**Background**

Builders of assembly machines need a freely programmable rotary indexing table. It carries workpieces on a turning dial past tools that stand still, some of them on a fixed centre. It must turn either way and stop at any angle. The customer adds the servo motor and, if wanted, an encoder.

**Goals**

- At least 30 rpm at the dial with the motor at 4,000 rpm.
- The dial bears 12 kN down, 10 kN sideways and 2,000 Nm of tilt.
- The standing dial holds 700 Nm about its axis, also on the motor's brake alone.
- The fixed centre bears 15 kN down.
- Lost motion between motor and dial is at most 60 arc seconds.
- No oil changes or greasing.

**Constraints**

- Dial: 320 mm across, face 180 ±0.1 mm above the frame, six M10 threads and two 8 H7 holes on a 264 circle.
- Centre: passes a 150 mm hole in the tooling plate, face 201 mm above the frame, six M8 threads and two 8 H7 holes on a 110 circle, 56 mm cable passage.
- Frame: four M12 screws on 270 x 335 mm, the dial's axis midway between the sides and 135 mm behind the front pair. Two 8 mm dowels stand in the rear row, 224 mm apart.
- Motor: 7 Nm continuous, 12 Nm peak, 8 Nm brake; 80 mm spigot, four plain holes for M6 on a 100 circle, keyed shaft 19 x 40 mm.
- Encoder: 58 mm synchro flange with 50 mm spigot, 6 mm shaft.
- At most 550 x 600 mm in plan without the motor, and 115 kg.
- Mounted upright, indoors, oil-tight.
- 200 a year. This is a premium product: accuracy comes before price, but the volume pays for no special machines.
- The maker is a machine builder with a general machine shop. It can grind round and flat faces only, not gear teeth.

---

**From motor to dial**

The ratio has two limits. At 4,000 rpm the dial must reach 30 rpm, so it can be at most 133:1. An 8 Nm brake must hold 700 Nm, so it must be at least 88:1. I aim between them.

The last stage decides the accuracy. A gear ring or worm wheel on the dial would be the plain answer. But the shop can't grind teeth, and I must allow 0.08 mm of backlash in a hobbed mesh. At 105 mm radius that is 0.08/105 rad, or 157 arc seconds, against 60 allowed. So the last stage is a barrel cam under the dial, with one groove of constant ratio and rollers hanging from the dial. Two neighbouring rollers pinch the rib between them, which removes the play there. Any play further back is divided by the cam's ratio.

I use twelve rollers on a 210 mm circle, so one cam turn moves the dial 30°. A roller hands its load to the next one about 32.5° round from the cam's middle. The lever there is 105·cos 32.5° = 89 mm, and 700 Nm makes 7.9 kN along the cam. Eight rollers with the same overlap would hand over at 49°, where the lever is 69 mm and the force 10.1 kN, on a longer cam. With twelve, the slope of the groove adds something, so I size this path for 10 kN.

About 9.4:1 remains. A belt alone, with a small pulley on the 19 mm shaft (24 teeth of 5 mm pitch), would need a wheel 360 mm across under a dial only 180 mm high. A 1.7:1 belt and one gear pair with a 48 mm pinion would still need a wheel of about 266 mm. So I take a belt of 68:40 and two spur pairs, 56:24 and 57:24. In all that is 1.7 × 2.333 × 2.375 × 12 = 113.05:1.

**The cam and its rollers**

The cam is 100 mm across and 110 long, with its axis 101 mm behind the dial's. So a roller passes 4 mm behind the cam's axis at the middle, and is 12 mm in front of it where it hands over its load. The inner flanks press each roller by 0.01 mm. The outer flanks stand 0.25 mm clear, so no roller is driven two ways at once. Each roller comes on and off its flank over a ramp of 60° of cam.

The track has to be milled. I choose nitriding steel 31CrMoV9, because nitriding hardens at low heat and moves the track little. The track is milled on five axes from the ground bore, then nitrided and polished. Graded rollers make up the preload.

Each 36 mm roller runs on a bought needle cage, between hard washers, on a 20 mm stud. With 10 kN at mid-roller, 9.8 mm below the dial, the stud sees 10,000 × 9.8 / 785 = 125 MPa, which suits case-hardened 16MnCr5.

The camshaft runs in two 30206 taper roller bearings, since the flank force acts along it. One shim in the end cover centres the cam under the dial. I estimate that 0.1 mm off centre costs up to 0.03 mm of pinch, so I want it within 0.025. A second shim, under the encoder flange, sets the bearing preload.

**Carrying the dial round a fixed post**

A crossed-roller bearing would take every load in one piece. With a 250 mm bore it is about 310 mm outside, which is where the rim seal must stand under a 320 mm dial. I use three thin needle bearings instead: a 250 x 274 thrust bearing under the dial, a 90 x 120 thrust bearing over it, and a radial bearing on the post. In tilt the thrust bearings work as a couple: 2,000 Nm / (131 + 52.5 mm) = 10.9 kN. That lifts one side of the centre flange. Levered over the far edge of the post, it puts about 7.5 kN into each of the two nearest M8 screws.

The post is a hollow column in the housing. It keeps oil out of the cable passage, and its thinnest ring (96 over 75 mm) carries the centre's 15 kN at 5 MPa. Four webs 13 mm thick tie it to the walls. They stop at 100 mm height, because the studs sweep past at 104.7. None stands behind the column, where the cam passes 3 mm away.

**Housing, gears and belt**

A housing milled from solid would start as a block of about 180 kg. At 200 a year a cored sand casting in iron is right: walls near 13 mm, a 20 mm floor, 1° of draft and 2 to 6 mm of stock on the main machined faces. The end cover is iron too. Two dowels 274 mm apart place it, one in a round hole and one in a slot that points at the first, so the spread in their distance can't jam it.

The gears are hobbed 42CrMo4, nitrided. The motor's peak is 20.4 Nm after the belt, which puts 1.13 kN on 18 mm of module 1.5 and 1.98 kN on 24 mm of module 2. Both come to about 120 MPa at the pinion's root.

The motor lies beside the housing, on a cast aluminium belt case, and slides ±4 mm to tension the belt. Its flange holes are plain, so its screws go through slots into a tapped nut plate inside the case. Only the motor pulley has flanges; the belt slides onto the driven one. The cover is 2 mm sheet.

Cam, gears and their bearings dip in 3.8 litres of oil, filled to 70 mm. The dial's bearings start at 127 mm, too high for splash on slow moves, so they are packed with grease. Bearings, seals, belt, coupling, keys and screws are bought.

**Putting it together**

The camshaft goes in first, complete with cam, wheel and bearing cones. Then come its right-hand cup, shim, coupling and encoder flange. Both gear shafts enter together, in mesh, and the end cover closes them in. The dial gets its studs from above and its rollers from below. It is warmed to pass over the radial bearing's inner ring, and lowered with its rollers into the groove. The centre flange is ground to suit, which preloads both thrust bearings. The belt drive comes last.

**Check against the brief**

- Speed: met, 4,000/113.05 = 35.4 rpm, either way and to any angle.
- 12 kN down: met, 15 N per mm round the large thrust bearing, where needle bearings bear hundreds.
- 10 kN sideways: strength met, about 5 MPa in the column, where grey iron breaks above 100. I estimate it moves 0.03 mm; to be tested.
- 2,000 Nm tilt: forces worked out above; the thrust bearings' preload has to be set and added to the screws' 7.5 kN; stiffness to be tested.
- 700 Nm held: met in torque. The brake gives 8 × 113 = 904 Nm before friction, and the motor at its 7 Nm limit 791 Nm. With 10 kN along the cam, the encoder flange's three M5 screws take 3.3 kN each, of the 9 kN at which class 8.8 yields. The cam's thin spot is open, as below.
- Centre, 15 kN: met, 5 MPa in the post.
- Lost motion: the two meshes give 24 + 14 = 38 arc seconds. The belt's play, the milled track and the drive's elasticity are to be tested.
- No oil changes or greasing: filled and packed for life; to be tested.
- Dial 320 mm, threads and dowel holes on 264: met. Face height within 0.1: to be measured on each table.
- Centre: met, 148 mm in the 150 hole, face at 201, holes on 110, passage 56.
- Frame, motor and encoder patterns: met, 270 x 335 mm, 100 circle and 50 spigot.
- Plan: met, 493 x 535 mm. Mass: met, 100 kg.
- Oil-tightness: to be tested. Cost: not costed.

The brake acts through the belt, so a broken belt frees the dial, which can crush a hand as it swings on or as a tool pushes it. So the manual calls for a guard that keeps hands out until the dial itself, not just the motor, is at rest and no tool presses on it. Its shape depends on the tools round the dial, so the customer builds it, and the table comes without one. I must still ask for the customer's agreement; until then the hazard is open.

Some weak spots stay open. The motor's 12 Nm peak would make 1,357 Nm at the dial, so the manual sets a limit of 7 Nm in the controller. That makes 791 Nm. The groove's slope shortens the lever from 89 to about 80 mm, so the cam takes 791 / 0.080 = 9.9 kN, before the rollers' preload. The brake's 904 Nm makes 11.3 kN and the motor's peak 17 kN, against the 10 kN I size its path for, and nothing in the table stops a wrong setting. So before release the path must be made good for 17 kN, or a torque limiter added at the driven pulley. The cam has only 3.5 mm of steel between its keyway corners and the groove floor, and the housing thins to about 5 mm between gear room and rim bore; the stress at both is still to be worked out. The large thrust bearing is made to order, and its maker must confirm its rating. Sight glass and breather suit upright mounting only.

design.py (build123d, millimetres) builds the pieces and their assembly, and ends with product, the parts list, where each made piece names the folder of its shop programs. Its other words: bodies: what moves as one, the first standing still; joins: how the copies of a body hold; joints: a tree, each at 0 in the pose drawn; couples: gears, screws, belts and cables; order: each copy with the way it comes from, and how far; show: about six seconds of the product at work; stands: false if it is held, hung or bolted down; mounted: what a wall, door or bench holds; part_of: the larger machine; carries: the load of its use; yearly: how many are made in a year; spec: the ratings, loads, sizes and flows of such a product; fills: oil, gas, sand, potting or vacuum in a vessel, not drawn; tolerances: datums, sizes and fits that matter, by piece. Part 1 of 2:

FILE: design.py
"""NC rotary indexing table: 320 mm dial, constant-ratio barrel cam, 2261:20 from motor to dial. It is sold without motor and encoder."""
import math
from collections import namedtuple

from build123d import *


# A turned piece: where it starts on its axis, its (diameter, end) steps outside and inside, and its chamfers.
Round = namedtuple("Round", "start outside inside edge", defaults=((), 0.5))
Step = namedtuple("Step", "d end first last", defaults=(None, None))  # a step with chamfers of its own: (across, along)
Gear = namedtuple("Gear", "module teeth backlash", defaults=(0.04,))  # hobbed to size and nitrided, in place of ground teeth
Key = namedtuple("Key", "width height length in_shaft in_hub")  # DIN 6885 A


def polar(d, *angles, at=(0, 0)):
    return [(at[0] + d / 2 * math.cos(math.radians(a)), at[1] + d / 2 * math.sin(math.radians(a))) for a in angles]


def pitch_d(gear):
    return gear.module * gear.teeth


def tip_d(gear):
    return gear.module * (gear.teeth + 2)


def lead_in(length):
    return length * math.tan(math.radians(30)), length


CORNERS = (45, 135, 225, 315)
DRAFT, STOCK = 1, 3  # castings
PRESS, SLIP = 0.03, 0.02
EDGE_BREAK, HOLE_BREAK = 0.5, 0.25  # chamfers on cut edges that a hand meets
PITCH = {4: 0.7, 5: 0.8, 6: 1, 8: 1.25, 10: 1.5}

# Drive: belt 68:40, gears 56:24 and 57:24, cam 12:1
FOLLOWERS, FOLLOWER_CIRCLE = 12, 210
INPUT_PINION, LAY_GEAR, LAY_PINION, CAM_GEAR = Gear(1.5, 24), Gear(1.5, 56), Gear(2, 24), Gear(2, 57)
BELT_PITCH, BELT_W, BELT_T, BELT_CORD, MOTOR_TEETH, DRIVEN_TEETH = 5, 25, 1.7, 0.57, 40, 68
GROOVE_DEPTH, GROOVE_R, GROOVE_FLARE, TIP_R = 2.16, 1.55, 6, 0.48  # HTD 5M
CAM_Y, CAM_Z, INPUT_Z, MOTOR_Y = 101, 75, 82, -251
FIRST_CENTRES = (pitch_d(INPUT_PINION) + pitch_d(LAY_GEAR)) / 2
SECOND_CENTRES = (pitch_d(LAY_PINION) + pitch_d(CAM_GEAR)) / 2
TRAIN_SLOPE = math.degrees(math.asin((CAM_Z - INPUT_Z) / (FIRST_CENTRES + SECOND_CENTRES)))
CAM_AXIS = (CAM_Y, CAM_Z)
[LAY_AXIS] = polar(2 * SECOND_CENTRES, 180 + TRAIN_SLOPE, at=CAM_AXIS)
[INPUT_AXIS] = polar(2 * FIRST_CENTRES, 180 + TRAIN_SLOPE, at=LAY_AXIS)
MOTOR_AXIS = (MOTOR_Y, INPUT_Z)

# Housing
FLAT, FACET, DECK, RIM_TOP, RIM_D, WALL = 166, 72, 160, 167, 323, 13
GEAR_FACE, GEAR_FRONT, BACK, NOOK_X, NOOK_Y, REAR_FACET = -202, -113, 184, 120, 124, 58
BOSS_FACE, BOSS_W, BOSS_TOP, CAM_SEAT_DEPTH, FLANGE_TAP_DEPTH = 167, 98, 123, 70, 15
BASE_W, BASE_L, BASE_Y, FOOT_H, FOOT_CORNER = 320, 385, 32.5, 18, 20
FOOT_HOLES = [(x, y) for x in (-135, 135) for y in (-135, 200)]
FOOT_DOWELS = [(112, 200), (-112, 200)]  # 8 H7
FOOT_HOLE, FOOT_SPOT, DOWEL, DOWEL_SPOT, SPOT_Z, SPOT_BREAK = 14, 23, 8, 13, 15, 0.8
FLOOR, CEILING, THROAT, COLUMN_D, CABLE_ROOM, CABLE_BORE = 20, 129, 255, 96, 75, 56  # inside
WEB, WEB_TOP, CROSS_WEB_Y, FRONT_WEB_X, OIL_WAY, OIL_WAY_R = 13, 100, -10, 24, 30, 95  # webs tie the column to the walls
BEARING_WALL, WALL_BACK, CAM_WINDOW = -142, -126, 106
GEAR_ROOM, GEAR_ROOM_AT = (258, 126, 30), (37, CAM_Z)
BREATHER, BREATHER_SPOT, BREATHER_Z, BREATHER_DEPTH = (-160, 157), 17, 158.5, 37
PORT, PORT_PITCH = 16, 1.5  # DIN 908 plugs

# Bought bearings and seals: bore, outside, width
MAIN_THRUST, TOP_THRUST, RADIAL = (250, 274, 5), (90, 120, 6), (90, 120, 26)
BALL, TAPER, NEEDLES, ROLLER_WASHER = (20, 42, 12), (30, 62, 17.25), (20, 26, 17), (20.1, 35, 1)
RIM_SEAL, CENTRE_SEAL, SHAFT_SEAL, CAM_SEAL = (285, 310, 15), (120, 140, 7.5), (20, 35, 7), (25, 40, 7)
CUP_SHIM, LAY_SHIM = (50, 62, 1), (20, 28, 2)  # cup shims are picked: one centres the cam under the dial, the other preloads its bearings
BALL_FLOAT, CAGE_ROOM = 0.3, 2  # end play of the gear shafts; room for the taper bearings' cages
MAIN_THRUST_Z, TOP_THRUST_Z, RIM_SEAL_Z, CENTRE_SEAL_Z, COLUMN_TOP = 140, 163, 151.5, 172, 174
RIM_BORES = [(RIM_SEAL[1], RIM_SEAL_Z), (287, 143), (MAIN_THRUST[1] + 0.3, MAIN_THRUST_Z)]
SEAT_LEAD, SEAL_DEPTH, SEAL_STOP, SEAL_TRACK = 1, 7.5, 30, 19.9  # the input shaft's bearing passes clear over the track
BALL_SHOULDER, BALL_SEAT, CONE_SEAT = 36, BALL[0] + 0.01, TAPER[0] + 0.02  # seats k6 and m6

# Dial and fixed centre
DIAL_D, DIAL_TOP, DIAL_RIM, DIAL_UNDER, DIAL_CHAMFER = 320, 180, 169, 127, 2.5
RADIAL_TOP = DIAL_UNDER + RADIAL[2]
DIAL = Round(DIAL_UNDER,
             [Step(MAIN_THRUST[0] - 0.1, MAIN_THRUST_Z + MAIN_THRUST[2], first=lead_in(3)), Step(RIM_SEAL[0], DIAL_RIM, first=lead_in(9)),
              Step(DIAL_D, DIAL_TOP, last=(DIAL_CHAMFER, DIAL_CHAMFER))],
             [(RADIAL[1] - 0.04, RADIAL_TOP), (110, RADIAL_TOP + 2), (RADIAL[0] + 0.5, TOP_THRUST_Z), (TOP_THRUST[1] + 0.2, CENTRE_SEAL_Z),
              Step(CENTRE_SEAL[1], DIAL_TOP, last=lead_in(SEAT_LEAD))], 0.8)
DIAL_CIRCLE, DIAL_TAP, DIAL_TAP_DEPTH, DOWEL_DEPTH = 264, 10, 15, 14
DIAL_TAPS, DIAL_DOWELS = polar(DIAL_CIRCLE, *range(0, 360, 60)), polar(DIAL_CIRCLE, 90, 270)
COLUMN = Round(DIAL_UNDER, [(RADIAL[0] + 0.05, RADIAL_TOP), (RADIAL[0] - 0.1, COLUMN_TOP)], edge=0)
CENTRE_D, CENTRE_TOP, CENTRE_UNDER, CENTRE_CIRCLE, COLUMN_CIRCLE = 148, 201, 181.5, 110, 74
CENTRE = Round(TOP_THRUST_Z + TOP_THRUST[2], [Step(CENTRE_SEAL[0], CENTRE_UNDER, first=lead_in(4)), Step(CENTRE_D, CENTRE_TOP, last=(1.5, 1.5))],
               [(RADIAL[0], COLUMN_TOP), (CABLE_BORE, CENTRE_TOP)], 0.8)
CENTRE_TAPS, CENTRE_DOWELS = polar(CENTRE_CIRCLE, *range(0, 360, 60)), polar(CENTRE_CIRCLE, 90, 270)
COLUMN_SCREWS, COLUMN_DOWELS = polar(COLUMN_CIRCLE, *CORNERS), polar(COLUMN_CIRCLE, 0, 180)
DOWEL_POSITION = 0.02  # zone of the dowel holes in column and centre flange
CENTRE_TAP_DEPTH, M8_DEPTH, M8_CLEAR, M8_SINK, M8_SINK_DEPTH, PIN_L = 16, 20, 9, 14.5, 8.5, 24

# Followers: a headed stud is pressed in from above; its roller runs on needles between hard washers, over a circlip
FOLLOWER_AT = polar(FOLLOWER_CIRCLE, *[(k + 0.5) * 360 / FOLLOWERS for k in range(FOLLOWERS)])
ROLLER_D, ROLLER_H, ROLLER_FLOAT = 36, 17.4, 0.1
ROLLER = Round(0, [(ROLLER_D, ROLLER_H)], [(NEEDLES[1], ROLLER_H)])
ROLLER_Z = DIAL_UNDER - ROLLER_WASHER[2] - ROLLER_FLOAT - ROLLER_H
WASHER_Z = (DIAL_UNDER - ROLLER_WASHER[2], ROLLER_Z - ROLLER_FLOAT - ROLLER_WASHER[2])
CLIP_T, CLIP_ROOT, CLIP_SLOT, CLIP_EDGE = 1.2, 19, 1.3, 1.5  # DIN 471
CLIP_Z = WASHER_Z[1] - CLIP_T
STUD_HOLE, STUD_PRESS, NEEDLE_PLAY, HEAD_SEAT, HEAD_H, CENTRE_HOLE = NEEDLES[0], 0.04, 0.01, 25, 8, 3
STUD = Round(CLIP_Z - CLIP_EDGE, [(NEEDLES[0] - NEEDLE_PLAY, DIAL_UNDER), (STUD_HOLE + STUD_PRESS, DIAL_TOP - HEAD_H), (HEAD_SEAT - 0.1, DIAL_TOP)])

# Cam and shafts, measured along x
CAM_D, CAM_HALF, CAM_BORE, GROOVE_ROOT, GROOVE_CORNER = 100, 55, 42, 57, 4
# The rollers on either side of the cam's middle pinch the rib, and run clear of their outer flanks. Graded rollers set the preload.
PRELOAD, FLANK_EASE = 0.01, 0.25
BEARS_FROM, BEARS_TO, RAMP = 30, 450, 60  # degrees of cam from its middle over which a roller bears, and the ramp at each end
RIB_END = 200  # degrees from the cam's middle, where the rib is cut back before it runs out thin
CAM_KEY, WHEEL_KEY, LAY_KEY = Key(12, 8, 50, 5, 3.3), Key(10, 8, 45, 5, 3.3), Key(8, 7, 22, 4, 3.3)
PULLEY_KEY, MOTOR_KEY = Key(5, 5, 25, 3, 2.3), Key(6, 6, 32, 3.5, 2.8)
WHEEL_KEY_X, LAY_KEY_X, PULLEY_KEY_X = -174, -187, -245
WHEEL_BORE, LAY_BORE, PULLEY_BORE, MOTOR_BORE = 36, 24, 16, 19
GEAR_END, WHEEL_SEAT, LAY_SEAT, CONE_X, PULLEY_SEAT, PULLEY_FLOOR = -200, -148, -174, 139, -229, -261
CUP_DEPTH = GEAR_FACE - GEAR_END + TAPER[2]
CUP_SEAT = CUP_DEPTH + CUP_SHIM[2]
NUT_THREAD, NUT_PITCH, NUT_W, NUT_END, NUT_RELIEF, RELIEF_D = 40, 1.5, 14, 70, (50, 54), 37.6  # KM 8 thread
COUPLING_X, COUPLING_D, COUPLING_L, COUPLING_HUB, STUB_D, ENCODER_SHAFT = 170, 20, 30, 8, 8, 6
CAM = Round(-CAM_HALF, [(CAM_D, CAM_HALF)], [(CAM_BORE, CAM_HALF)])
CAMSHAFT = Round(-216, [(CONE_SEAT, GEAR_END), (WHEEL_BORE + PRESS, WHEEL_SEAT), (49, -CAM_HALF), (CAM_BORE - SLIP, NUT_RELIEF[0]),
                        (NUT_THREAD, NUT_END), (37, CONE_X), (CONE_SEAT, CONE_X + 16), Step(CAM_SEAL[0], COUPLING_X - 1, last=lead_in(2.5)),
                        (STUB_D, COUPLING_X + COUPLING_HUB)])
CAM_WHEEL = Round(GEAR_END, [(54, WHEEL_SEAT - 24), (tip_d(CAM_GEAR), WHEEL_SEAT)], [(WHEEL_BORE, WHEEL_SEAT)])
LAY_WHEEL = Round(GEAR_END, [(tip_d(LAY_GEAR), GEAR_END + 18), (42, LAY_SEAT)], [(LAY_BORE, LAY_SEAT)])
INNER_JOURNAL = [(25, BEARING_WALL), (BALL_SEAT, BEARING_WALL + BALL[2])]
LAYSHAFT = Round(GEAR_FACE - BALL[2], [(BALL_SEAT, GEAR_END), (LAY_BORE + PRESS, LAY_SEAT), (tip_d(LAY_PINION), WHEEL_SEAT + 2), *INNER_JOURNAL])
INPUT_SHAFT = Round(PULLEY_FLOOR + 1, [(PULLEY_BORE - SLIP, PULLEY_SEAT), (SEAL_TRACK, GEAR_FACE - BALL[2] - 1), (BALL_SEAT, GEAR_FACE),
                                       (25, GEAR_END), (tip_d(INPUT_PINION), GEAR_END + 20), *INNER_JOURNAL])
PULLEY_TAP_DEPTH, WASHER_T, M6_CLEAR = 16, 4, 6.6
PULLEY_WASHER = Round(0, [(24, WASHER_T)], [(M6_CLEAR, WASHER_T)], 0.1)

# Encoder flange, for a 58 synchro encoder with a 50 spigot; it also caps the cam's bearing
ENCODER_FACE, ENCODER_FLAT, ACCESS_X, ENCODER_CIRCLE = 205, 43.5, 193, 80
SPIGOT_X = CONE_X + TAPER[2] + CUP_SHIM[2]
CAM_SEAL_X = SPIGOT_X + CAGE_ROOM + SEAT_LEAD + CAM_SEAL[2]
ENCODER_FLANGE = Round(SPIGOT_X, [(TAPER[1] - 0.05, BOSS_FACE), (92, ENCODER_FACE)],
                       [(CUP_SHIM[0], SPIGOT_X + CAGE_ROOM), Step(CAM_SEAL[1], CAM_SEAL_X, first=lead_in(SEAT_LEAD)), (35, 183), (50, ENCODER_FACE)])
O_RING_X, O_RING_ROOT, O_RING_GROOVE, O_RING_CORD, LEAD_IN = 162, 58, 3.4, 2.5, 2
ENCODER_SCREWS, PULLER_HOLES = (90, 210, 330), polar(ENCODER_CIRCLE, 120, 300)
COUPLING_SCREWS = [(STUB_D / 2, COUPLING_HUB / 2), (ENCODER_SHAFT / 2, COUPLING_L - COUPLING_HUB / 2)]  # their tips: radius, along
CLAMP_ANGLES, CLAMP_H, CLAMP_FLAT, M4_CLEAR, SMALL_TAP_DEPTH = (30, 150, 270), 5, 5, 4.5, 10
CLAMP_AT = polar(70, *CLAMP_ANGLES)
CLAMP = Round(0, [(9, 2.8), (14, CLAMP_H)], [(M4_CLEAR, CLAMP_H)], 0.1)

# End cover, belt case and belt cover, in y and z
COVER_T, COVER_SIZE, COVER_AT, COVER_CORNER, CASE_TAP_DEPTH = 22, (291, 156), (35.5, 82), 4, 14
COVER_FACE = GEAR_FACE - COVER_T
COVER_SCREWS = [(y, z) for y in (-97, 45, 167) for z in (17, 147)]  # four of them stand round the cam's bearing
COVER_BOSSES, COVER_BOSS_D = COVER_SCREWS[2:4], 24
COVER_DOWELS, JACK_HOLES = [(-101, 36), (148, 151)], [(-101, 100), (173, 100)]
# The dowel by the cam's bearing places the cover. The other stands in a slot that points at it, and only keeps the cover from turning
SLOT_DOWEL, ROUND_DOWEL = COVER_DOWELS
DOWEL_SLOT, DOWEL_TRAVEL = DOWEL + 0.04, 1
DOWEL_SLOPE = math.degrees(math.atan2(ROUND_DOWEL[1] - SLOT_DOWEL[1], ROUND_DOWEL[0] - SLOT_DOWEL[0]))
OIL_LEVEL = 70
OIL_PORTS = DRAIN, FILLER, SIGHT_GLASS = (80, 22), (80, 130), (152, OIL_LEVEL)
CASE_BACK, CASE_FLOOR, CASE_RIM, CASE_WALL, CASE_CORNER, LID_T, LID_INSET = -226, -236.5, -275, 8, 4, 2, 0.9
CASE_HALF = [(-310, 52), (-302, 60), (-134, 60), (-111, 78), (30, 78), (53, 60)]
CASE_OUTLINE = [(y, INPUT_Z - h) for y, h in CASE_HALF] + [(y, INPUT_Z + h) for y, h in reversed(CASE_HALF)]
LID_SCREWS = [(y, INPUT_Z + side * h) for y, h in ((-300, 50), (-106, 69), (28, 69)) for side in (-1, 1)]
CASE_SCREWS, CASE_SEAT, CASE_HOLE = polar(136, *CORNERS, at=INPUT_AXIS), -232, 40
CASE_STEPS = [(CASE_HALF[0][0], -104, CASE_BACK), (-171, -150, CASE_BACK - 3.5)]  # motor face and relief: from, to, floor
PLATE_SIZE, PLATE_T, PLATE_AT = (72, 46), 0.5, (-23, 104)

# Motor face: IEC 60072 flange FF100, shaft 19 x 40. The screws go in from the motor's side, through its plain holes and the slots, into the nut plate.
MOTOR_SPIGOT, SPIGOT_H, MOTOR_RECESS, MOTOR_OPENING, MOTOR_SLOT, MOTOR_CIRCLE, TAKE_UP = 80, 3, 4.5, 61, M6_CLEAR, 100, 8
MOTOR_SCREWS, SMALL_HOLES = polar(MOTOR_CIRCLE, *CORNERS, at=MOTOR_AXIS), polar(MOTOR_CIRCLE, 90, 210, 330, at=MOTOR_AXIS)
NUT_PLATE, NUT_PLATE_T, NUT_SEAT, NUT_SEAT_X = (92, 86, 8), 6, (101, 87, 8.5), -235
KEEPERS = SMALL_HOLES[1:]  # two screws keep the nut plate while the motor is off, and are eased for tensioning

# Pulleys; the driven one, which has no flanges so that the belt slides on
MOTOR_OD, DRIVEN_OD = [round(n * BELT_PITCH / math.pi - 2 * BELT_CORD, 2) for n in (MOTOR_TEETH, DRIVEN_TEETH)]
FLANGE_T, FLANGE_PLAY, FLANGE_FLARE, BEAD, PULLEY_FACE, DRIVEN_FACE, HUB_D, PULLEY_H = 1, 0.3, 0.7, 1, 26, 28, 29, 44
MOTOR_FLANGE = (52, 71)  # seat and outside
FLANGE_SECTION = [((MOTOR_FLANGE[0] + FLANGE_PLAY) / 2, 0), (MOTOR_OD / 2, 0), (MOTOR_FLANGE[1] / 2, FLANGE_FLARE)]
TEETH_FROM, TEETH_TO, PULLEY_BODY = BEAD + FLANGE_T, BEAD + FLANGE_T + PULLEY_FACE, 2 * (BEAD + FLANGE_T) + PULLEY_FACE
BELT_X = CASE_BACK - SPIGOT_H - 1 - PULLEY_H + PULLEY_BODY / 2  # the motor pulley runs 1 clear of the motor's spigot and of the cover
DRIVEN_X = BELT_X - DRIVEN_FACE / 2
MOTOR_PULLEY = Round(0, [(MOTOR_FLANGE[0], TEETH_FROM), (MOTOR_OD, TEETH_TO), (MOTOR_FLANGE[0], PULLEY_BODY), Step(HUB_D, PULLEY_H, last=(1, 1))],
                     [(MOTOR_BORE, PULLEY_H)], 0.4)
DRIVEN_PULLEY = Round(0, [(DRIVEN_OD, DRIVEN_FACE), (32, PULLEY_SEAT - DRIVEN_X)],
                      [(80, PULLEY_FLOOR - DRIVEN_X), (PULLEY_BORE, PULLEY_SEAT - DRIVEN_X)], 0.4)
PULLEY_LIES = (-204, -48)  # on the housing, until the motor is fitted

UP, DOWN = (Align.CENTER, Align.CENTER, Align.MIN), (Align.CENTER, Align.CENTER, Align.MAX)


def contour(start, steps, edge, side=1):
    """Corners (r, z) of a row of steps, outside or (side -1) inside. No chamfer is higher than its step."""
    points, radii = [], [-math.inf, *[side * step[0] / 2 for step in steps], -math.inf]
    for k, (d, end, first, last) in enumerate(Step(*step) for step in steps):
        for z, way, (across, along) in ((start, 1, first or (edge, edge)), (end, -1, last or (edge, edge))):
            rise = radii[k + 1] - radii[k + 1 - way]
            points += [(d / 2 - side * min(across, rise), z), (d / 2, z + way * along)][::way] if rise > 0 else [(d / 2, z)]
        start = end
    return list(dict.fromkeys((round(r, 6), round(z, 6)) for r, z in points))


def revolved(*points):
    with BuildPart() as body:
        with BuildSketch(Plane.XZ):
            Polygon(*points, align=None)
        revolve(axis=Axis.Z)
    return body.part


def turned(shape):
    inside = contour(shape.start, shape.inside, shape.edge, -1) or [(0, shape.start), (0, shape.outside[-1][1])]
    return revolved(*contour(shape.start, shape.outside, shape.edge), *reversed(inside))


def ring(bore, d, height, z=0):
    return revolved((bore / 2, z), (d / 2, z), (d / 2, z + height), (bore / 2, z + height))


def blind_holes(plane, places, d, depth, tapped=True):
    """Tapped or reamed holes, with the drill's run-out and point under them."""
    r, end = ((d - PITCH[d]) / 2, depth + 3 * PITCH[d]) if tapped else (d / 2 - 0.1, depth + 1.5)
    hole = revolved((0, 0), (d / 2, 0), (d / 2, -depth), (r, -depth), (r, -end), (0, -end - 0.6 * r))
    with Locations(*[plane.location * Pos(*at) for at in places]):
        add(hole, mode=Mode.SUBTRACT)


def bores(plane, places, d, depth):
    with Locations(*[plane.location * Pos(*at) for at in places]):
        Cylinder(d / 2, depth, align=DOWN, mode=Mode.SUBTRACT)


def mouths(plane, places, d, depth=SEAT_LEAD):
    """The lead-in of bores that take a bearing, a seal or a stud."""
    with Locations(*[plane.location * Pos(*at) for at in places]):
        Cone(d / 2, d / 2 + lead_in(depth)[0], depth, align=DOWN, mode=Mode.SUBTRACT)


def break_outlines(*faces):
    chamfer([edge for face in faces for edge in face.outer_wire().edges()], EDGE_BREAK)


def break_holes(face, largest):
    chamfer([edge for edge in face.edges().filter_by(GeomType.CIRCLE) if edge.is_closed and 2 * edge.radius < largest + 0.1], HOLE_BREAK)


def hub_keyway(bore, key):
    Box(bore / 2 + key.in_hub, key.width, 600, align=(Align.MIN, Align.CENTER, Align.CENTER), mode=Mode.SUBTRACT)


def key_seat(d, key, z):
    return Plane((d / 2 - key.in_shaft, 0, z), x_dir=(0, 0, 1), z_dir=(1, 0, 0)).location


def toothed_span(shape):
    """From where to where the largest step of a turned piece runs."""
    k = shape.outside.index(max(shape.outside))
    return shape.outside[k - 1][1] if k else shape.start, shape.outside[k][1]


def tooth_gaps(shape, gear):
    """The gaps that a 20 degree hob leaves in the largest step; one lies on +x."""
    r, angle = pitch_d(gear) / 2, math.radians(20)
    base, root, top = r * math.cos(angle), r - 1.25 * gear.module, max(shape.outside)[0] / 2 + 0.1
    half_gap = (gear.module * math.pi / 4 + gear.backlash / 2) / r

    def flank(radius, side):
        roll = math.acos(min(1, base / radius))
        return polar(2 * radius, side * math.degrees(half_gap + math.tan(roll) - roll - math.tan(angle) + angle))[0]

    low = max(base, root + 0.4 * gear.module)
    [next_gap] = polar(2 * top, 360 / gear.teeth + math.degrees(math.atan2(*reversed(flank(top, -1)))))
    with BuildLine() as gap:
        for side in (-1, 1):
            ThreePointArc(*[flank(radius, side) for radius in (low, (low + top) / 2, top)])
        FilletPolyline(flank(low, -1), flank(root, -1), flank(root, 1), flank(low, 1), radius=0.3 * gear.module)
        Line(flank(top, 1), next_gap)
    teeth = Wire([e.rotate(Axis.Z, 360 * k / gear.teeth) for k in range(gear.teeth) for e in gap.edges()])
    start, end = toothed_span(shape)
    with BuildPart() as gaps:
        extrude(Face(Wire.make_circle(top + 1), [teeth]), end - start, dir=(0, 0, 1))
    return Pos(0, 0, start) * gaps.part


def housing_casting():
    """The outside as cast, with stock on base, rim, gear face and encoder boss."""
    with BuildPart() as body:
        with BuildSketch(Plane.XY.offset(-STOCK)):
            Polygon((-FACET, -FLAT), (FACET, -FLAT), (FLAT, -FACET), (FLAT, REAR_FACET), (NOOK_X, NOOK_Y), (NOOK_X, BACK),
                    (GEAR_FACE - 2 * STOCK, BACK), (GEAR_FACE - 2 * STOCK, GEAR_FRONT), (-FACET - FLAT - GEAR_FRONT, GEAR_FRONT), align=None)
        prism = extrude(amount=RIM_TOP + 2 * STOCK, taper=DRAFT)
        split(bisect_by=Plane.XY.offset(DECK), keep=Keep.BOTTOM)
        fillet([e for e in body.edges() if e.center().Z > 0 and e.center().X > GEAR_FACE], 4)
    with BuildPart() as rim:
        with BuildSketch(Plane.XZ) as section:
            Polygon((0, DECK - 6), (RIM_D / 2 + 4, DECK - 6), (RIM_D / 2 + 3.8, DECK - 0.2), (RIM_D / 2 + 0.2, DECK + 1),
                    (RIM_D / 2, RIM_TOP + STOCK), (0, RIM_TOP + STOCK), align=None)
            fillet(section.vertices().group_by(Axis.Y)[-2], 4)
        revolve(axis=Axis.Z)
        add(prism, mode=Mode.INTERSECT)
    with BuildPart() as feet:
        with BuildSketch(Plane.XY.offset(-STOCK)) as base:
            with Locations((0, BASE_Y)):
                Rectangle(BASE_W, BASE_L)
            chamfer(base.vertices(), FOOT_CORNER)
        extrude(amount=FOOT_H + STOCK, taper=2 * DRAFT)
        fillet([e for e in feet.edges() if e.center().Z > 0], 3)
    with BuildPart() as boss:
        with BuildSketch(Plane.XY.offset(-STOCK)):
            with Locations((BOSS_FACE + 1.5 * STOCK, CAM_Y)):
                Rectangle(70, BOSS_W, align=(Align.MAX, Align.CENTER))
        extrude(amount=BOSS_TOP + STOCK, taper=DRAFT)
        fillet(boss.edges().filter_by(Axis.X).group_by(Axis.Z)[-1], 8)
    with BuildPart() as casting:
        add([body.part, feet.part])
        fillet([e for e in new_edges(body.part, feet.part, combined=casting.part) if e.center().Z > 0], 4)
        bare = casting.part
        add(boss.part)
        fillet([e for e in new_edges(bare, boss.part, combined=casting.part) if e.center().Z > FOOT_H + 5], 3)
        add(rim.part)
    return casting.part


def housing_rooms():
    """The cored rooms: oil bath round the column and its webs, gear room, and the holes that the camshaft passes"""
    flat, facet = FLAT - WALL - 1, FACET - 5
    with BuildPart() as rooms:
        with BuildSketch(Plane.XY.offset(FLOOR)) as bath:
            Polygon((-facet, -flat), (facet, -flat), (flat, -facet), (flat, REAR_FACET - 4), (NOOK_X - WALL, NOOK_Y - 4),
                    (NOOK_X - WALL, BACK - WALL - 1), (WALL_BACK, BACK - WALL - 1), (WALL_BACK, -facet - flat - WALL_BACK), align=None)
            fillet(bath.vertices(), 10)
            Circle(COLUMN_D / 2, mode=Mode.SUBTRACT)
        extrude(amount=CEILING - FLOOR)
        with BuildSketch():
            with Locations((0, CROSS_WEB_Y)):
                Rectangle(2 * FLAT, WEB)
            with Locations((-FRONT_WEB_X, -FLAT / 2), (FRONT_WEB_X, -FLAT / 2)):
                Rectangle(WEB, FLAT)
        extrude(amount=WEB_TOP, mode=Mode.SUBTRACT)
        fillet([e for e in rooms.edges().filter_by_position(Axis.Z, WEB_TOP - 0.1, WEB_TOP + 0.1) if e.length > 3 * WEB], 4)
        fillet([e for e in rooms.edges().filter_by_position(Axis.Z, FLOOR + 1, WEB_TOP + 1) if e.length < WEB_TOP - FLOOR], 5)
        fillet(rooms.edges().group_by(Axis.Z)[0] + rooms.faces().sort_by(Axis.Z)[-1].outer_wire().edges(), 4)
        with BuildSketch(Plane.XZ) as oil_way:
            with Locations((OIL_WAY_R, FLOOR)):
                Rectangle(OIL_WAY, 20, align=(Align.CENTER, Align.MIN))
            fillet(oil_way.vertices().group_by(Axis.Y)[-1], 8)
        revolve(axis=Axis.Z)
        add(ring(COLUMN_D, THROAT, COLUMN_TOP + STOCK - CEILING + 6, CEILING - 6))
        with BuildSketch(Plane.YZ.offset(BEARING_WALL)) as gear_room:
            with Locations(GEAR_ROOM_AT):
                RectangleRounded(*GEAR_ROOM)
            with Locations(*COVER_BOSSES):
                Circle(COVER_BOSS_D / 2, mode=Mode.SUBTRACT)
            fillet([v for v in gear_room.vertices(Select.LAST) if abs(v.Y - GEAR_ROOM_AT[1]) > GEAR_ROOM[1] / 2 - 1], 4)
        extrude(amount=GEAR_FACE - 3 * STOCK - BEARING_WALL)
        fillet(rooms.edges().filter_by_position(Axis.X, BEARING_WALL - 0.1, BEARING_WALL + 0.1), 4)
        with BuildSketch(Plane.YZ.offset(BEARING_WALL)):
            with Locations(CAM_AXIS):
                Circle(CAM_WINDOW / 2)
        extrude(amount=25)
        with BuildSketch(Plane.YZ.offset(CAM_HALF)):
            with Locations(CAM_AXIS):
                Circle(TAPER[1] / 2 - STOCK)
        extrude(amount=BOSS_FACE + 2 * STOCK - CAM_HALF)
        add(revolved((0, -STOCK), (CABLE_ROOM / 2, -STOCK), (CABLE_ROOM / 2, WEB_TOP - 25), (CABLE_BORE / 2 - STOCK, WEB_TOP),
                     (CABLE_BORE / 2 - STOCK, COLUMN_TOP + STOCK), (0, COLUMN_TOP + STOCK)))
    return rooms.part


def make_housing():
    gear_face, column_top = Plane.YZ.offset(GEAR_FACE), Plane.XY.offset(COLUMN_TOP)
    with BuildPart() as housing:
        add(housing_casting())
        with Locations((GEAR_FACE, BASE_Y, 0)):
            Box(BOSS_FACE - GEAR_FACE, 2 * BASE_L, RIM_TOP, align=(Align.MIN, Align.CENTER, Align.MIN), mode=Mode.INTERSECT)
        break_outlines(*[housing.faces().sort_by(axis)[end] for axis in (Axis.X, Axis.Z) for end in (0, -1)])
        add(housing_rooms(), mode=Mode.SUBTRACT)
        for d, floor in [*RIM_BORES, (COLUMN_D + 10, DIAL_UNDER)]:
            bores(Plane.XY.offset(RIM_TOP), [(0, 0)], d, RIM_TOP - floor)
        mouths(Plane.XY.offset(RIM_TOP), [(0, 0)], RIM_SEAL[1])
        add(turned(COLUMN))
        bores(column_top, [(0, 0)], CABLE_BORE, COLUMN_TOP)
        blind_holes(column_top, COLUMN_SCREWS, 8, M8_DEPTH)
        blind_holes(column_top, COLUMN_DOWELS, DOWEL, DOWEL_DEPTH, tapped=False)
        for places, d, spot in ((FOOT_HOLES, FOOT_HOLE, FOOT_SPOT), (FOOT_DOWELS, DOWEL, DOWEL_SPOT)):
            bores(Plane.XY.offset(FOOT_H), places, d, FOOT_H)
            bores(Plane.XY.offset(FOOT_H), places, spot, FOOT_H - SPOT_Z)
            with Locations(*[(*at, FOOT_H) for at in places]):
                Cone(0, spot / 2 + SPOT_BREAK, 0.6 * (spot / 2 + SPOT_BREAK), align=DOWN, mode=Mode.SUBTRACT)
        bores(Plane.XY.offset(BREATHER_Z), [BREATHER], 10, BREATHER_DEPTH)
        bores(Plane.XY.offset(DECK), [BREATHER], BREATHER_SPOT, DECK - BREATHER_Z)
        bores(Plane.YZ.offset(BOSS_FACE), [CAM_AXIS], TAPER[1], CAM_SEAT_DEPTH)
        mouths(Plane.YZ.offset(BOSS_FACE), [CAM_AXIS], TAPER[1], LEAD_IN)
        blind_holes(Plane.YZ.offset(BOSS_FACE), polar(ENCODER_CIRCLE, *ENCODER_SCREWS, at=CAM_AXIS), 5, FLANGE_TAP_DEPTH)
        bores(Plane.YZ.offset(BEARING_WALL + BALL[2]), [INPUT_AXIS, LAY_AXIS], BALL[1], BALL[2])
        bores(Plane.YZ.offset(WALL_BACK), [INPUT_AXIS, LAY_AXIS], BALL_SHOULDER, BALL[2])
        outward = Plane(gear_face.origin, x_dir=(0, 0, 1), z_dir=(-1, 0, 0))
        mouths(outward.offset(GEAR_FACE - BEARING_WALL), [INPUT_AXIS[::-1], LAY_AXIS[::-1]], BALL[1])
        blind_holes(outward, [(z, y) for y, z in COVER_SCREWS], 8, M8_DEPTH)
        blind_holes(outward, [(z, y) for y, z in COVER_DOWELS], DOWEL, DOWEL_DEPTH, tapped=False)
        break_holes(housing.faces().sort_by(Axis.Z)[0], CABLE_ROOM)
    return housing.part


def make_end_cover():
    outer = Plane((0, 0, -COVER_T), x_dir=(0, 1, 0), z_dir=(0, 0, -1))
    with BuildPart() as cover:
        with BuildSketch():
            with Locations(COVER_AT):
                RectangleRounded(*COVER_SIZE, COVER_CORNER)
        extrude(amount=-COVER_T, taper=DRAFT)
        break_outlines(*cover.faces().filter_by(Plane.XY))
        bores(Plane.XY, [INPUT_AXIS, LAY_AXIS], BALL[1], BALL[2] + BALL_FLOAT)
        mouths(Plane.XY, [INPUT_AXIS, LAY_AXIS], BALL[1])
        bores(Plane.XY, [INPUT_AXIS], SEAL_STOP, COVER_T)
        bores(outer, [INPUT_AXIS[::-1]], SHAFT_SEAL[1], SEAL_DEPTH)
        mouths(outer, [INPUT_AXIS[::-1]], SHAFT_SEAL[1])
        bores(Plane.XY, [LAY_AXIS], BALL_SHOULDER, BALL[2] + 1)
        bores(Plane.XY, [CAM_AXIS], TAPER[1], CUP_SEAT)
        mouths(Plane.XY, [CAM_AXIS], TAPER[1], LEAD_IN)
        bores(Plane.XY, [CAM_AXIS], CUP_SHIM[0], CUP_DEPTH + CAGE_ROOM)
        for places, d in ((COVER_SCREWS, M8_CLEAR), (COVER_DOWELS, DOWEL), (JACK_HOLES, 6), (OIL_PORTS, PORT)):
            bores(Plane.XY, places, d, COVER_T)
        bores(Plane.XY.offset(M8_SINK_DEPTH - COVER_T), COVER_SCREWS, M8_SINK, M8_SINK_DEPTH)
        blind_holes(outer, [(z, y) for y, z in CASE_SCREWS], 8, CASE_TAP_DEPTH)
        with BuildSketch():
            with Locations(SLOT_DOWEL):
                SlotCenterToCenter(DOWEL_TRAVEL, DOWEL_SLOT, rotation=DOWEL_SLOPE)
        extrude(amount=-DOWEL_DEPTH, mode=Mode.SUBTRACT)
        break_holes(cover.faces().sort_by(Axis.Z)[0], PORT)
    return cover.part


def case_casting():
    """The belt case as cast, with stock on its rim and back."""
    with BuildPart() as room:
        with BuildSketch(Plane.XY.offset(CASE_FLOOR)) as floor:
            Polygon(*CASE_OUTLINE, align=None)
            offset(amount=-CASE_WALL, kind=Kind.INTERSECTION)
            with Locations(*LID_SCREWS):
                Circle(7, mode=Mode.SUBTRACT)
            fillet(floor.vertices(), 4)
        extrude(amount=CASE_RIM - STOCK - CASE_FLOOR)
        draft(room.faces().filter_by(Axis.Z, reverse=True), Plane.XY.offset(CASE_FLOOR), 1.5 * DRAFT)
        fillet(room.edges().group_by(Axis.Z)[-1], 3)
    with BuildPart() as case:
        with BuildSketch(Plane.XY.offset(COVER_FACE + STOCK)) as back:
            Polygon(*CASE_OUTLINE, align=None)
            fillet(back.vertices(), CASE_CORNER)
        extrude(amount=CASE_RIM - COVER_FACE - 2 * STOCK)
        draft(case.faces().filter_by(Axis.Z, reverse=True), Plane.XY.offset(COVER_FACE + STOCK), -DRAFT)
        add(room.part, mode=Mode.SUBTRACT)
    return case.part


def make_belt_case():
    back, pad = Plane.XY.offset(CASE_BACK), Plane.XY.offset(COVER_FACE)
    with BuildPart() as case:
        add(case_casting())
        split(bisect_by=Plane.XY.offset(CASE_RIM))
        split(bisect_by=pad, keep=Keep.BOTTOM)
        for start, end, floor in CASE_STEPS:
            with Locations(((start + end) / 2, INPUT_Z, floor)):
                Box(end - start, DECK, COVER_FACE - floor, align=UP, mode=Mode.SUBTRACT)
        with BuildSketch(back):
            with Locations(MOTOR_AXIS):
                SlotCenterToCenter(TAKE_UP, MOTOR_SPIGOT)
        extrude(amount=-MOTOR_RECESS, mode=Mode.SUBTRACT)
        with BuildSketch(back):
            with Locations(*MOTOR_SCREWS):
                SlotCenterToCenter(TAKE_UP, MOTOR_SLOT)
            with Locations(MOTOR_AXIS):
                Circle(MOTOR_OPENING / 2)
        extrude(amount=CASE_FLOOR - CASE_BACK, mode=Mode.SUBTRACT)
        with BuildSketch(Plane.XY.offset(NUT_SEAT_X)):
            with Locations(MOTOR_AXIS):
                RectangleRounded(*NUT_SEAT)
        extrude(amount=CASE_RIM - NUT_SEAT_X, mode=Mode.SUBTRACT)
        for places, d in (([INPUT_AXIS], CASE_HOLE), (CASE_SCREWS, M8_CLEAR), (SMALL_HOLES, 4)):
            bores(pad, places, d, COVER_FACE - CASE_FLOOR + 3)
        bores(Plane.XY.offset(CASE_SEAT), CASE_SCREWS, M8_SINK, M8_SINK_DEPTH)
        blind_holes(Plane((0, 0, CASE_RIM), x_dir=(0, 1, 0), z_dir=(0, 0, -1)), [(z, y) for y, z in LID_SCREWS], 4, SMALL_TAP_DEPTH)
        motor_side = case.faces().filter_by(Plane.XY).filter_by(lambda face: face.center().Z > CASE_SEAT + 1)
        chamfer([edge for edge in motor_side.edges() if not edge.is_interior], EDGE_BREAK)
        break_outlines(case.faces().sort_by(Axis.Z)[0])
    return case.part


def make_nut_plate(tapped=True):
    with BuildPart() as plate:
        with BuildSketch():
            with Locations(MOTOR_AXIS):
                RectangleRounded(*NUT_PLATE)
                Circle((MOTOR_OPENING + TAKE_UP) / 2, mode=Mode.SUBTRACT)
            with Locations(*KEEPERS):
                SlotCenterToCenter(TAKE_UP, M4_CLEAR, mode=Mode.SUBTRACT)
        extrude(amount=NUT_PLATE_T)
        if tapped:
            bores(Plane.XY.offset(NUT_PLATE_T), MOTOR_SCREWS, 6, NUT_PLATE_T)
    return plate.part


def make_belt_cover(chamfered=True):
    with BuildPart() as lid:
        with BuildSketch() as blank:
            Polygon(*CASE_OUTLINE, align=None)
            fillet(blank.vertices(), CASE_CORNER)
            offset(amount=-LID_INSET)
            with Locations(*LID_SCREWS):
                Circle(M4_CLEAR / 2, mode=Mode.SUBTRACT)
        extrude(amount=LID_T)
        if chamfered:
            break_outlines(*lid.faces().filter_by(Plane.XY))
    return lid.part


def make_dial():
    top = Plane.XY.offset(DIAL_TOP)
    with BuildPart() as dial:
        add(turned(DIAL))
        bores(top, FOLLOWER_AT, STUD_HOLE, DIAL_TOP - DIAL_UNDER)
        bores(top, FOLLOWER_AT, HEAD_SEAT, HEAD_H)
        mouths(top.offset(-HEAD_H), FOLLOWER_AT, STUD_HOLE)
        blind_holes(top, DIAL_TAPS, DIAL_TAP, DIAL_TAP_DEPTH)
        blind_holes(top, DIAL_DOWELS, DOWEL, DOWEL_DEPTH, tapped=False)
        break_holes(dial.faces().sort_by(Axis.Z)[-1], HEAD_SEAT)
    return dial.part


def make_centre_flange():
    """Its lower face is ground to suit at assembly, which preloads both thrust bearings."""
    top = Plane.XY.offset(CENTRE_TOP)
    with BuildPart() as flange:
        add(turned(CENTRE))
        bores(top, COLUMN_SCREWS, M8_SINK, M8_SINK_DEPTH)
        bores(top, COLUMN_SCREWS, M8_CLEAR, CENTRE_TOP - COLUMN_TOP)
        bores(top, COLUMN_DOWELS, DOWEL, CENTRE_TOP - COLUMN_TOP)
        blind_holes(top, CENTRE_TAPS, 8, CENTRE_TAP_DEPTH)
        blind_holes(top, CENTRE_DOWELS, DOWEL, DOWEL_DEPTH, tapped=False)
        break_holes(flange.faces().sort_by(Axis.Z)[-1], M8_SINK)
    return flange.part


def make_follower_stud():
    with BuildPart() as stud:
        add(turned(STUD))
        add(ring(CLIP_ROOT, HEAD_SEAT, CLIP_SLOT, CLIP_Z), mode=Mode.SUBTRACT)
        for end in (Plane.XY.offset(DIAL_TOP), Plane.YX.offset(-STUD.start)):
            mouths(end, [(0, 0)], 0, CENTRE_HOLE)
    return stud.part


def make_follower_roller():
    return turned(ROLLER)


def flank_ease(out):
    """How far a flank stands off its roller, when that is so many degrees of cam out from the middle; an outer flank counts negative."""
    ramp = min(1, max(0, BEARS_FROM - out, out - BEARS_TO) / RAMP)
    return (FLANK_EASE + PRELOAD) * math.sin(ramp * math.pi / 2) ** 2 - PRELOAD


def groove_flank(angle, radius, side):
    """How far along the cam a passing roller reaches, at this angle and radius of the cam."""
    reach = []
    for lean in (step / 4 for step in range(-320, 321)):
        dial, half = math.radians(angle - lean) / FOLLOWERS, ROLLER_D / 2 + flank_ease(side * (lean - angle))
        beside = FOLLOWER_CIRCLE / 2 * math.cos(dial) - CAM_Y + radius * math.sin(math.radians(lean))
        if abs(beside) < half:
            reach.append(side * FOLLOWER_CIRCLE / 2 * math.sin(dial) + math.sqrt(half ** 2 - beside ** 2))
    return radius, side * max(reach)


def groove_section(angle):
    low, high = GROOVE_ROOT / 2 + GROOVE_CORNER, CAM_D / 2 + 1
    left, right = [[groove_flank(angle, high + (low - high) * k / 5, side) for k in range(6)] for side in (-1, 1)]
    floor = (GROOVE_ROOT / 2, left[-1][1] + GROOVE_CORNER), (GROOVE_ROOT / 2, right[-1][1] - GROOVE_CORNER)
    with BuildSketch(Plane.YZ.rotated((0, 0, angle + 180))) as section:
        with BuildLine():
            add([Edge.make_spline([Vector(p) for p in flank], parameters=list(range(6))) for flank in (left, right[::-1])])
            RadiusArc(left[-1], floor[0], GROOVE_CORNER)
            Line(*floor)
            RadiusArc(floor[1], right[-1], GROOVE_CORNER)
            Line(right[0], left[0])
        make_face()
    return section.sketch


def make_barrel_cam():
    """The track is finish-milled from the ground bore, nitrided and polished, where a cam grinder would finish it"""
    with BuildPart() as cam:
        add(turned(CAM))
        for start in range(-600, 600, 240):
            loft([groove_section(start + a) for a in range(0, 241, 10)], mode=Mode.SUBTRACT)
        for side in (-1, 1):
            with BuildSketch(Plane.XY.offset(side * CAM_HALF)):
                with BuildLine(mode=Mode.PRIVATE) as run_out:
                    CenterArc((0, 0), (GROOVE_ROOT + ROLLER_D) / 2 + 0.5, 270 + side * (RIB_END + 22), side * 70)
                SlotArc(run_out.edge(), ROLLER_D)
            extrude(amount=-side * 15, mode=Mode.SUBTRACT)
        hub_keyway(CAM_BORE, CAM_KEY)
    return cam.part


def make_camshaft():
    with BuildPart() as shaft:
        add(turned(CAMSHAFT))
        add(ring(RELIEF_D, CAM_BORE, NUT_RELIEF[1] - NUT_RELIEF[0], NUT_RELIEF[0]), mode=Mode.SUBTRACT)
        add(key_seat(CAM_BORE, CAM_KEY, 0) * make_key(CAM_KEY), mode=Mode.SUBTRACT)
        add(key_seat(WHEEL_BORE, WHEEL_KEY, WHEEL_KEY_X) * make_key(WHEEL_KEY), mode=Mode.SUBTRACT)
    return shaft.part


def make_layshaft():
    with BuildPart() as shaft:
        add(turned(LAYSHAFT))
        add(tooth_gaps(LAYSHAFT, LAY_PINION), mode=Mode.SUBTRACT)
        add(key_seat(LAY_BORE, LAY_KEY, LAY_KEY_X) * make_key(LAY_KEY), mode=Mode.SUBTRACT)
    return shaft.part


def make_input_shaft():
    with BuildPart() as shaft:
        add(turned(INPUT_SHAFT))
        add(tooth_gaps(INPUT_SHAFT, INPUT_PINION), mode=Mode.SUBTRACT)
        add(key_seat(PULLEY_BORE, PULLEY_KEY, PULLEY_KEY_X) * make_key(PULLEY_KEY), mode=Mode.SUBTRACT)
        blind_holes(Plane((0, 0, INPUT_SHAFT.start), z_dir=(0, 0, -1)), [(0, 0)], 6, PULLEY_TAP_DEPTH)
    return shaft.part


def keyed_wheel(shape, gear, bore, key):
    with BuildPart() as wheel:
        add(turned(shape))
        add(tooth_gaps(shape, gear), mode=Mode.SUBTRACT)
        hub_keyway(bore, key)
    return wheel.part


def make_cam_wheel():
    return keyed_wheel(CAM_WHEEL, CAM_GEAR, WHEEL_BORE, WHEEL_KEY)


def make_lay_wheel():
    return keyed_wheel(LAY_WHEEL, LAY_GEAR, LAY_BORE, LAY_KEY)


def belt_groove(d):
    """One groove of a pulley, on +x: a round root, flared flanks and rounded tips."""
    with BuildSketch() as rim:
        Circle(d / 2)
        with BuildLine():
            root = CenterArc((d / 2 - GROOVE_DEPTH + GROOVE_R, 0), GROOVE_R, 90 + GROOVE_FLARE, 180 - 2 * GROOVE_FLARE)
            Line(PolarLine(root @ 0, GROOVE_DEPTH, GROOVE_FLARE) @ 1, PolarLine(root @ 1, GROOVE_DEPTH, -GROOVE_FLARE) @ 1)
        make_face(mode=Mode.SUBTRACT)
        fillet(rim.vertices().group_by(Axis.X)[-1], TIP_R)
    with BuildSketch() as groove:
        with BuildLine() as section:
            add([e for e in rim.edges() if e.length < 2 * BELT_PITCH])
            left, right = map(Vector, section.vertices().sort_by(Axis.Y)[::len(section.vertices()) - 1])
            Polyline(left, left + (1, 0), right + (1, 0), right)
        make_face()
    return groove.sketch


def toothed_pulley(shape, teeth, bore, key):
    start, end = toothed_span(shape)
    groove = belt_groove(max(shape.outside)[0])
    with BuildPart() as pulley:
        add(turned(shape))
        with BuildSketch(Plane.XY.offset(start)):
            with PolarLocations(0, teeth):
                add(groove)
        extrude(amount=end - start, mode=Mode.SUBTRACT)
        hub_keyway(bore, key)
    return pulley.part


def make_driven_pulley():
    return toothed_pulley(DRIVEN_PULLEY, DRIVEN_TEETH, PULLEY_BORE, PULLEY_KEY)


def make_motor_pulley(staked=True):
    """The edges of both seats are rolled out over the flanges."""
    with BuildPart() as pulley:
        add(toothed_pulley(MOTOR_PULLEY, MOTOR_TEETH, MOTOR_BORE, MOTOR_KEY))
        bores(Plane.XZ.offset(MOTOR_OD / 2), [(0, PULLEY_BODY / 2)], 6, MOTOR_OD / 2)  # a set screw keeps it on the motor's shaft
        if staked:
            add([ring(MOTOR_FLANGE[0] - 2, MOTOR_FLANGE[0] + 2 * BEAD, BEAD / 2, z) for z in (BEAD / 2, TEETH_TO + FLANGE_T)])
    return pulley.part


def make_motor_pulley_flange():
    return revolved(*FLANGE_SECTION, *[(r, z + FLANGE_T) for r, z in reversed(FLANGE_SECTION)])


def make_pulley_washer():
    return turned(PULLEY_WASHER)


def make_encoder_flange():
    face = Plane.XY.offset(ENCODER_FACE)
    with BuildPart() as flange:
        add(turned(ENCODER_FLANGE))
        add(ring(O_RING_ROOT, TAPER[1], O_RING_GROOVE, O_RING_X - O_RING_GROOVE / 2), mode=Mode.SUBTRACT)
        split(bisect_by=Plane.YZ.offset(ENCODER_FLAT), keep=Keep.BOTTOM)
        bores(Plane.YZ.offset(ENCODER_FLAT), [(0, ACCESS_X)], PORT, ENCODER_FLAT)
        bores(face, polar(ENCODER_CIRCLE, *ENCODER_SCREWS), 5.5, ENCODER_FACE - BOSS_FACE)
        blind_holes(face, PULLER_HOLES, 6, SMALL_TAP_DEPTH)
        blind_holes(face, CLAMP_AT, 4, SMALL_TAP_DEPTH)
    return flange.part


def make_encoder_clamp():
    with BuildPart() as clamp:
        add(turned(CLAMP))
        split(bisect_by=Plane.YZ.offset(-CLAMP_FLAT))
    return clamp.part


def make_rating_plate():
    with BuildPart() as plate:
        with BuildSketch():
            RectangleRounded(*PLATE_SIZE, 5)
        extrude(amount=PLATE_T)
    return plate.part


# Bought parts


def make_key(key):
    with BuildPart() as bar:
        with BuildSketch():
            SlotOverall(key.length, key.width)
        extrude(amount=key.height)
    return bar.part


def socket_part(section, top, across, depth):
    with BuildPart() as part:
        add(revolved(*section))
        with BuildSketch(Plane.XY.offset(top)):
            RegularPolygon(across / 2, 6, major_radius=False)
        extrude(amount=-depth, mode=Mode.SUBTRACT)
    return part.part


def make_cap_screw(d, length):
    head, across = {4: (7, 3), 5: (8.5, 4), 6: (10, 5), 8: (13, 6)}[d]
    return socket_part([(0, -length), (0.4 * d, -length), (d / 2, 0.5 - length), (d / 2, 0), (head / 2, 0), (head / 2, 0.9 * d),
                        (head / 2 - 0.1 * d, d), (0, d)], d, across, 0.55 * d)


def make_button_screw():
    return socket_part([(0, -10), (2, -10), (2, 0), (3.8, 0), (3.8, 0.4), (3, 1.4), (1.6, 2.2), (0, 2.2)], 2.2, 2.5, 1.4)


def make_set_screw(d, length):
    return socket_part([(0, -length), (0.4 * d, -length), (d / 2, 0.1 * d - length), (d / 2, 0), (0, 0)], 0, d / 2, 0.65 * d)


def make_screw_plug():
    return socket_part([(0, -12), (7, -12), (PORT / 2, -11), (PORT / 2, 0), (10.5, 0), (10.5, 2.5), (10, 3), (0, 3)], 3, 8, 7.5)

def make_breather():
    with BuildPart() as breather:
        add(revolved((0, -8), (5, -8), (5, 0), (7.5, 0), (7.5, 2.5), (0, 2.5)))
        with BuildSketch():
            RegularPolygon(5.5, 6, major_radius=False)
        extrude(amount=9.5)
        chamfer(breather.edges().group_by(Axis.Z)[-1], 0.8)
        bores(Plane.XY.offset(7.5), [(0, 0)], 4, 16)
        bores(Plane.XZ.offset(6), [(0, 5.5)], 2.5, 6)
    return breather.part


def make_sight_glass():
    with BuildPart() as body:
        with BuildSketch():
            RegularPolygon(11, 6, major_radius=False)
        extrude(amount=6)
        Cylinder(PORT / 2, 10, align=DOWN)
        bores(Plane.XY.offset(6), [(0, 0)], 11, 16)
        add(make_sight_window(), mode=Mode.SUBTRACT)
    return body.part


def make_sight_window():
    return revolved((0, 3), (6.5, 3), (6.5, 5), (0, 5))


def make_coupling():
    wave = (COUPLING_L - 2 * COUPLING_HUB) / 7
    with BuildPart() as coupling:
        add(turned(Round(0, [(COUPLING_D, COUPLING_L)], [(STUB_D, COUPLING_HUB), (13, COUPLING_L - COUPLING_HUB), (ENCODER_SHAFT, COUPLING_L)], 0.3)))
        with BuildSketch(Plane.XZ):
            with Locations(*[(COUPLING_D / 2, COUPLING_HUB + (k + 0.5) * wave) for k in range(7)]):
                SlotOverall(6, wave / 2)
        revolve(axis=Axis.Z, mode=Mode.SUBTRACT)
        bores(Plane.ZX.offset(COUPLING_D / 2), [(z, 0) for _, z in COUPLING_SCREWS], 4, COUPLING_D / 2)
    return coupling.part


def make_circlip():
    with BuildPart() as clip:
        with BuildSketch():
            with Locations((0, 0.5)):
                Circle(11.6)
            with Locations((0, -9.5)):
                RectangleRounded(11.6, 6.6, 1)
                Rectangle(3.6, 8, mode=Mode.SUBTRACT)
            Circle(CLIP_ROOT / 2, mode=Mode.SUBTRACT)
            with Locations((-3.8, -10.8), (3.8, -10.8)):
                Circle(1, mode=Mode.SUBTRACT)
        extrude(amount=CLIP_T)
    return clip.part


def make_lock_nut():
    with BuildPart() as nut:
        add(ring(NUT_THREAD, 58, NUT_W))
        with PolarLocations(29, 4):
            Box(5, 6, NUT_W, align=UP, mode=Mode.SUBTRACT)
    return nut.part


def make_dowel():
    return turned(Round(0, [(DOWEL, PIN_L)], edge=0.8))


def make_lip_seal(bore, d, width):
    """Air side on z = 0; the lip touches the shaft."""
    section = [(0.2, 0), (1, 0), (1, 1), (0.75, 1), (0.72, 0.3), (0.35, 0.3), (0.35, 0.95), (0.2, 0.95), (0, 0.76), (0, 0.68), (0.2, 0.3)]
    return revolved(*[(bore / 2 + a * (d - bore) / 2, b * width) for a, b in section])


def make_o_ring():
    return Torus((O_RING_ROOT + O_RING_CORD) / 2, O_RING_CORD / 2)


def make_taper_cup():
    return revolved((24.74, 0), (TAPER[1] / 2 - 1, 0), (TAPER[1] / 2, 1), (TAPER[1] / 2, 14), (28.2, 14))


def make_taper_cone():
    return revolved((TAPER[0] / 2, 1.25), (20, 1.25), (20, 2), (25.2, 2), (28.16, 14), (22.5, 15.3), (22.5, TAPER[2]),
                    (TAPER[0] / 2 + 1, TAPER[2]), (TAPER[0] / 2, TAPER[2] - 1))


def bearing_ring(bore, d, width):
    return turned(Round(0, [(d, width)], [(bore, width)], 0.6))


def along_x(at, x=0, turn=0, back=False):
    """Lays a piece's z along x, or with back against it, on the axis at (y, z)."""
    return Plane.YZ.location * Pos(*at, x) * Rot(0, 0, turn) * Rot(180 * back, 0, 0)


FIRST_RATIO, SECOND_RATIO = LAY_GEAR.teeth / INPUT_PINION.teeth, CAM_GEAR.teeth / LAY_PINION.teeth
LAY_TURN = TRAIN_SLOPE * (1 + SECOND_RATIO)
INPUT_TURN = TRAIN_SLOPE * (1 - FIRST_RATIO * SECOND_RATIO) + 180 / INPUT_PINION.teeth


def make_belt():
    """As it will run round both pulleys, guided by the motor pulley's flanges."""
    centres = INPUT_AXIS[0] - MOTOR_Y
    lean = math.degrees(math.asin((DRIVEN_OD - MOTOR_OD) / 2 / centres))
    with BuildPart() as belt:
        with BuildSketch():
            for grow, mode in ((2 * BELT_T, Mode.ADD), (0, Mode.SUBTRACT)):
                large = polar(DRIVEN_OD + grow, -90 - lean, 0, 90 + lean)
                small = polar(MOTOR_OD + grow, 90 + lean, 180, 270 - lean, at=(-centres, 0))
                with BuildLine():
                    ThreePointArc(*large)
                    Line(large[2], small[0])
                    ThreePointArc(*small)
                    Line(small[2], large[0])
                make_face(mode=mode)
        extrude(amount=BELT_W / 2, both=True)
    return belt.part


if __name__ == "__main__":
    stud, roller, needles, washer, circlip = make_follower_stud(), make_follower_roller(), ring(*NEEDLES), ring(*ROLLER_WASHER), make_circlip()
    ball_inner, ball_outer = bearing_ring(BALL[0], 27, BALL[2]), bearing_ring(27.06, *BALL[1:])
    cup, cone, dowel, screw_plug, sealing_ring = make_taper_cup(), make_taper_cone(), make_dowel(), make_screw_plug(), ring(PORT + 0.2, 20, 1.5)
    centre_screw, cover_screw, case_screw = make_cap_screw(8, 35), make_cap_screw(8, 30), make_cap_screw(8, 20)
    flange_screw, clamp_screw, lid_screw, clamp = make_cap_screw(5, 50), make_cap_screw(4, 12), make_button_screw(), make_encoder_clamp()
    cam_at, lay_at, input_at = along_x(CAM_AXIS), along_x(LAY_AXIS, turn=LAY_TURN), along_x(INPUT_AXIS, turn=INPUT_TURN)
    ball_places = [along_x(at, x) for at in (INPUT_AXIS, LAY_AXIS) for x in (BEARING_WALL, GEAR_FACE - BALL[2])]
    taper_places = [along_x(CAM_AXIS, CONE_X + TAPER[2], back=True), along_x(CAM_AXIS, GEAR_END - TAPER[2])]
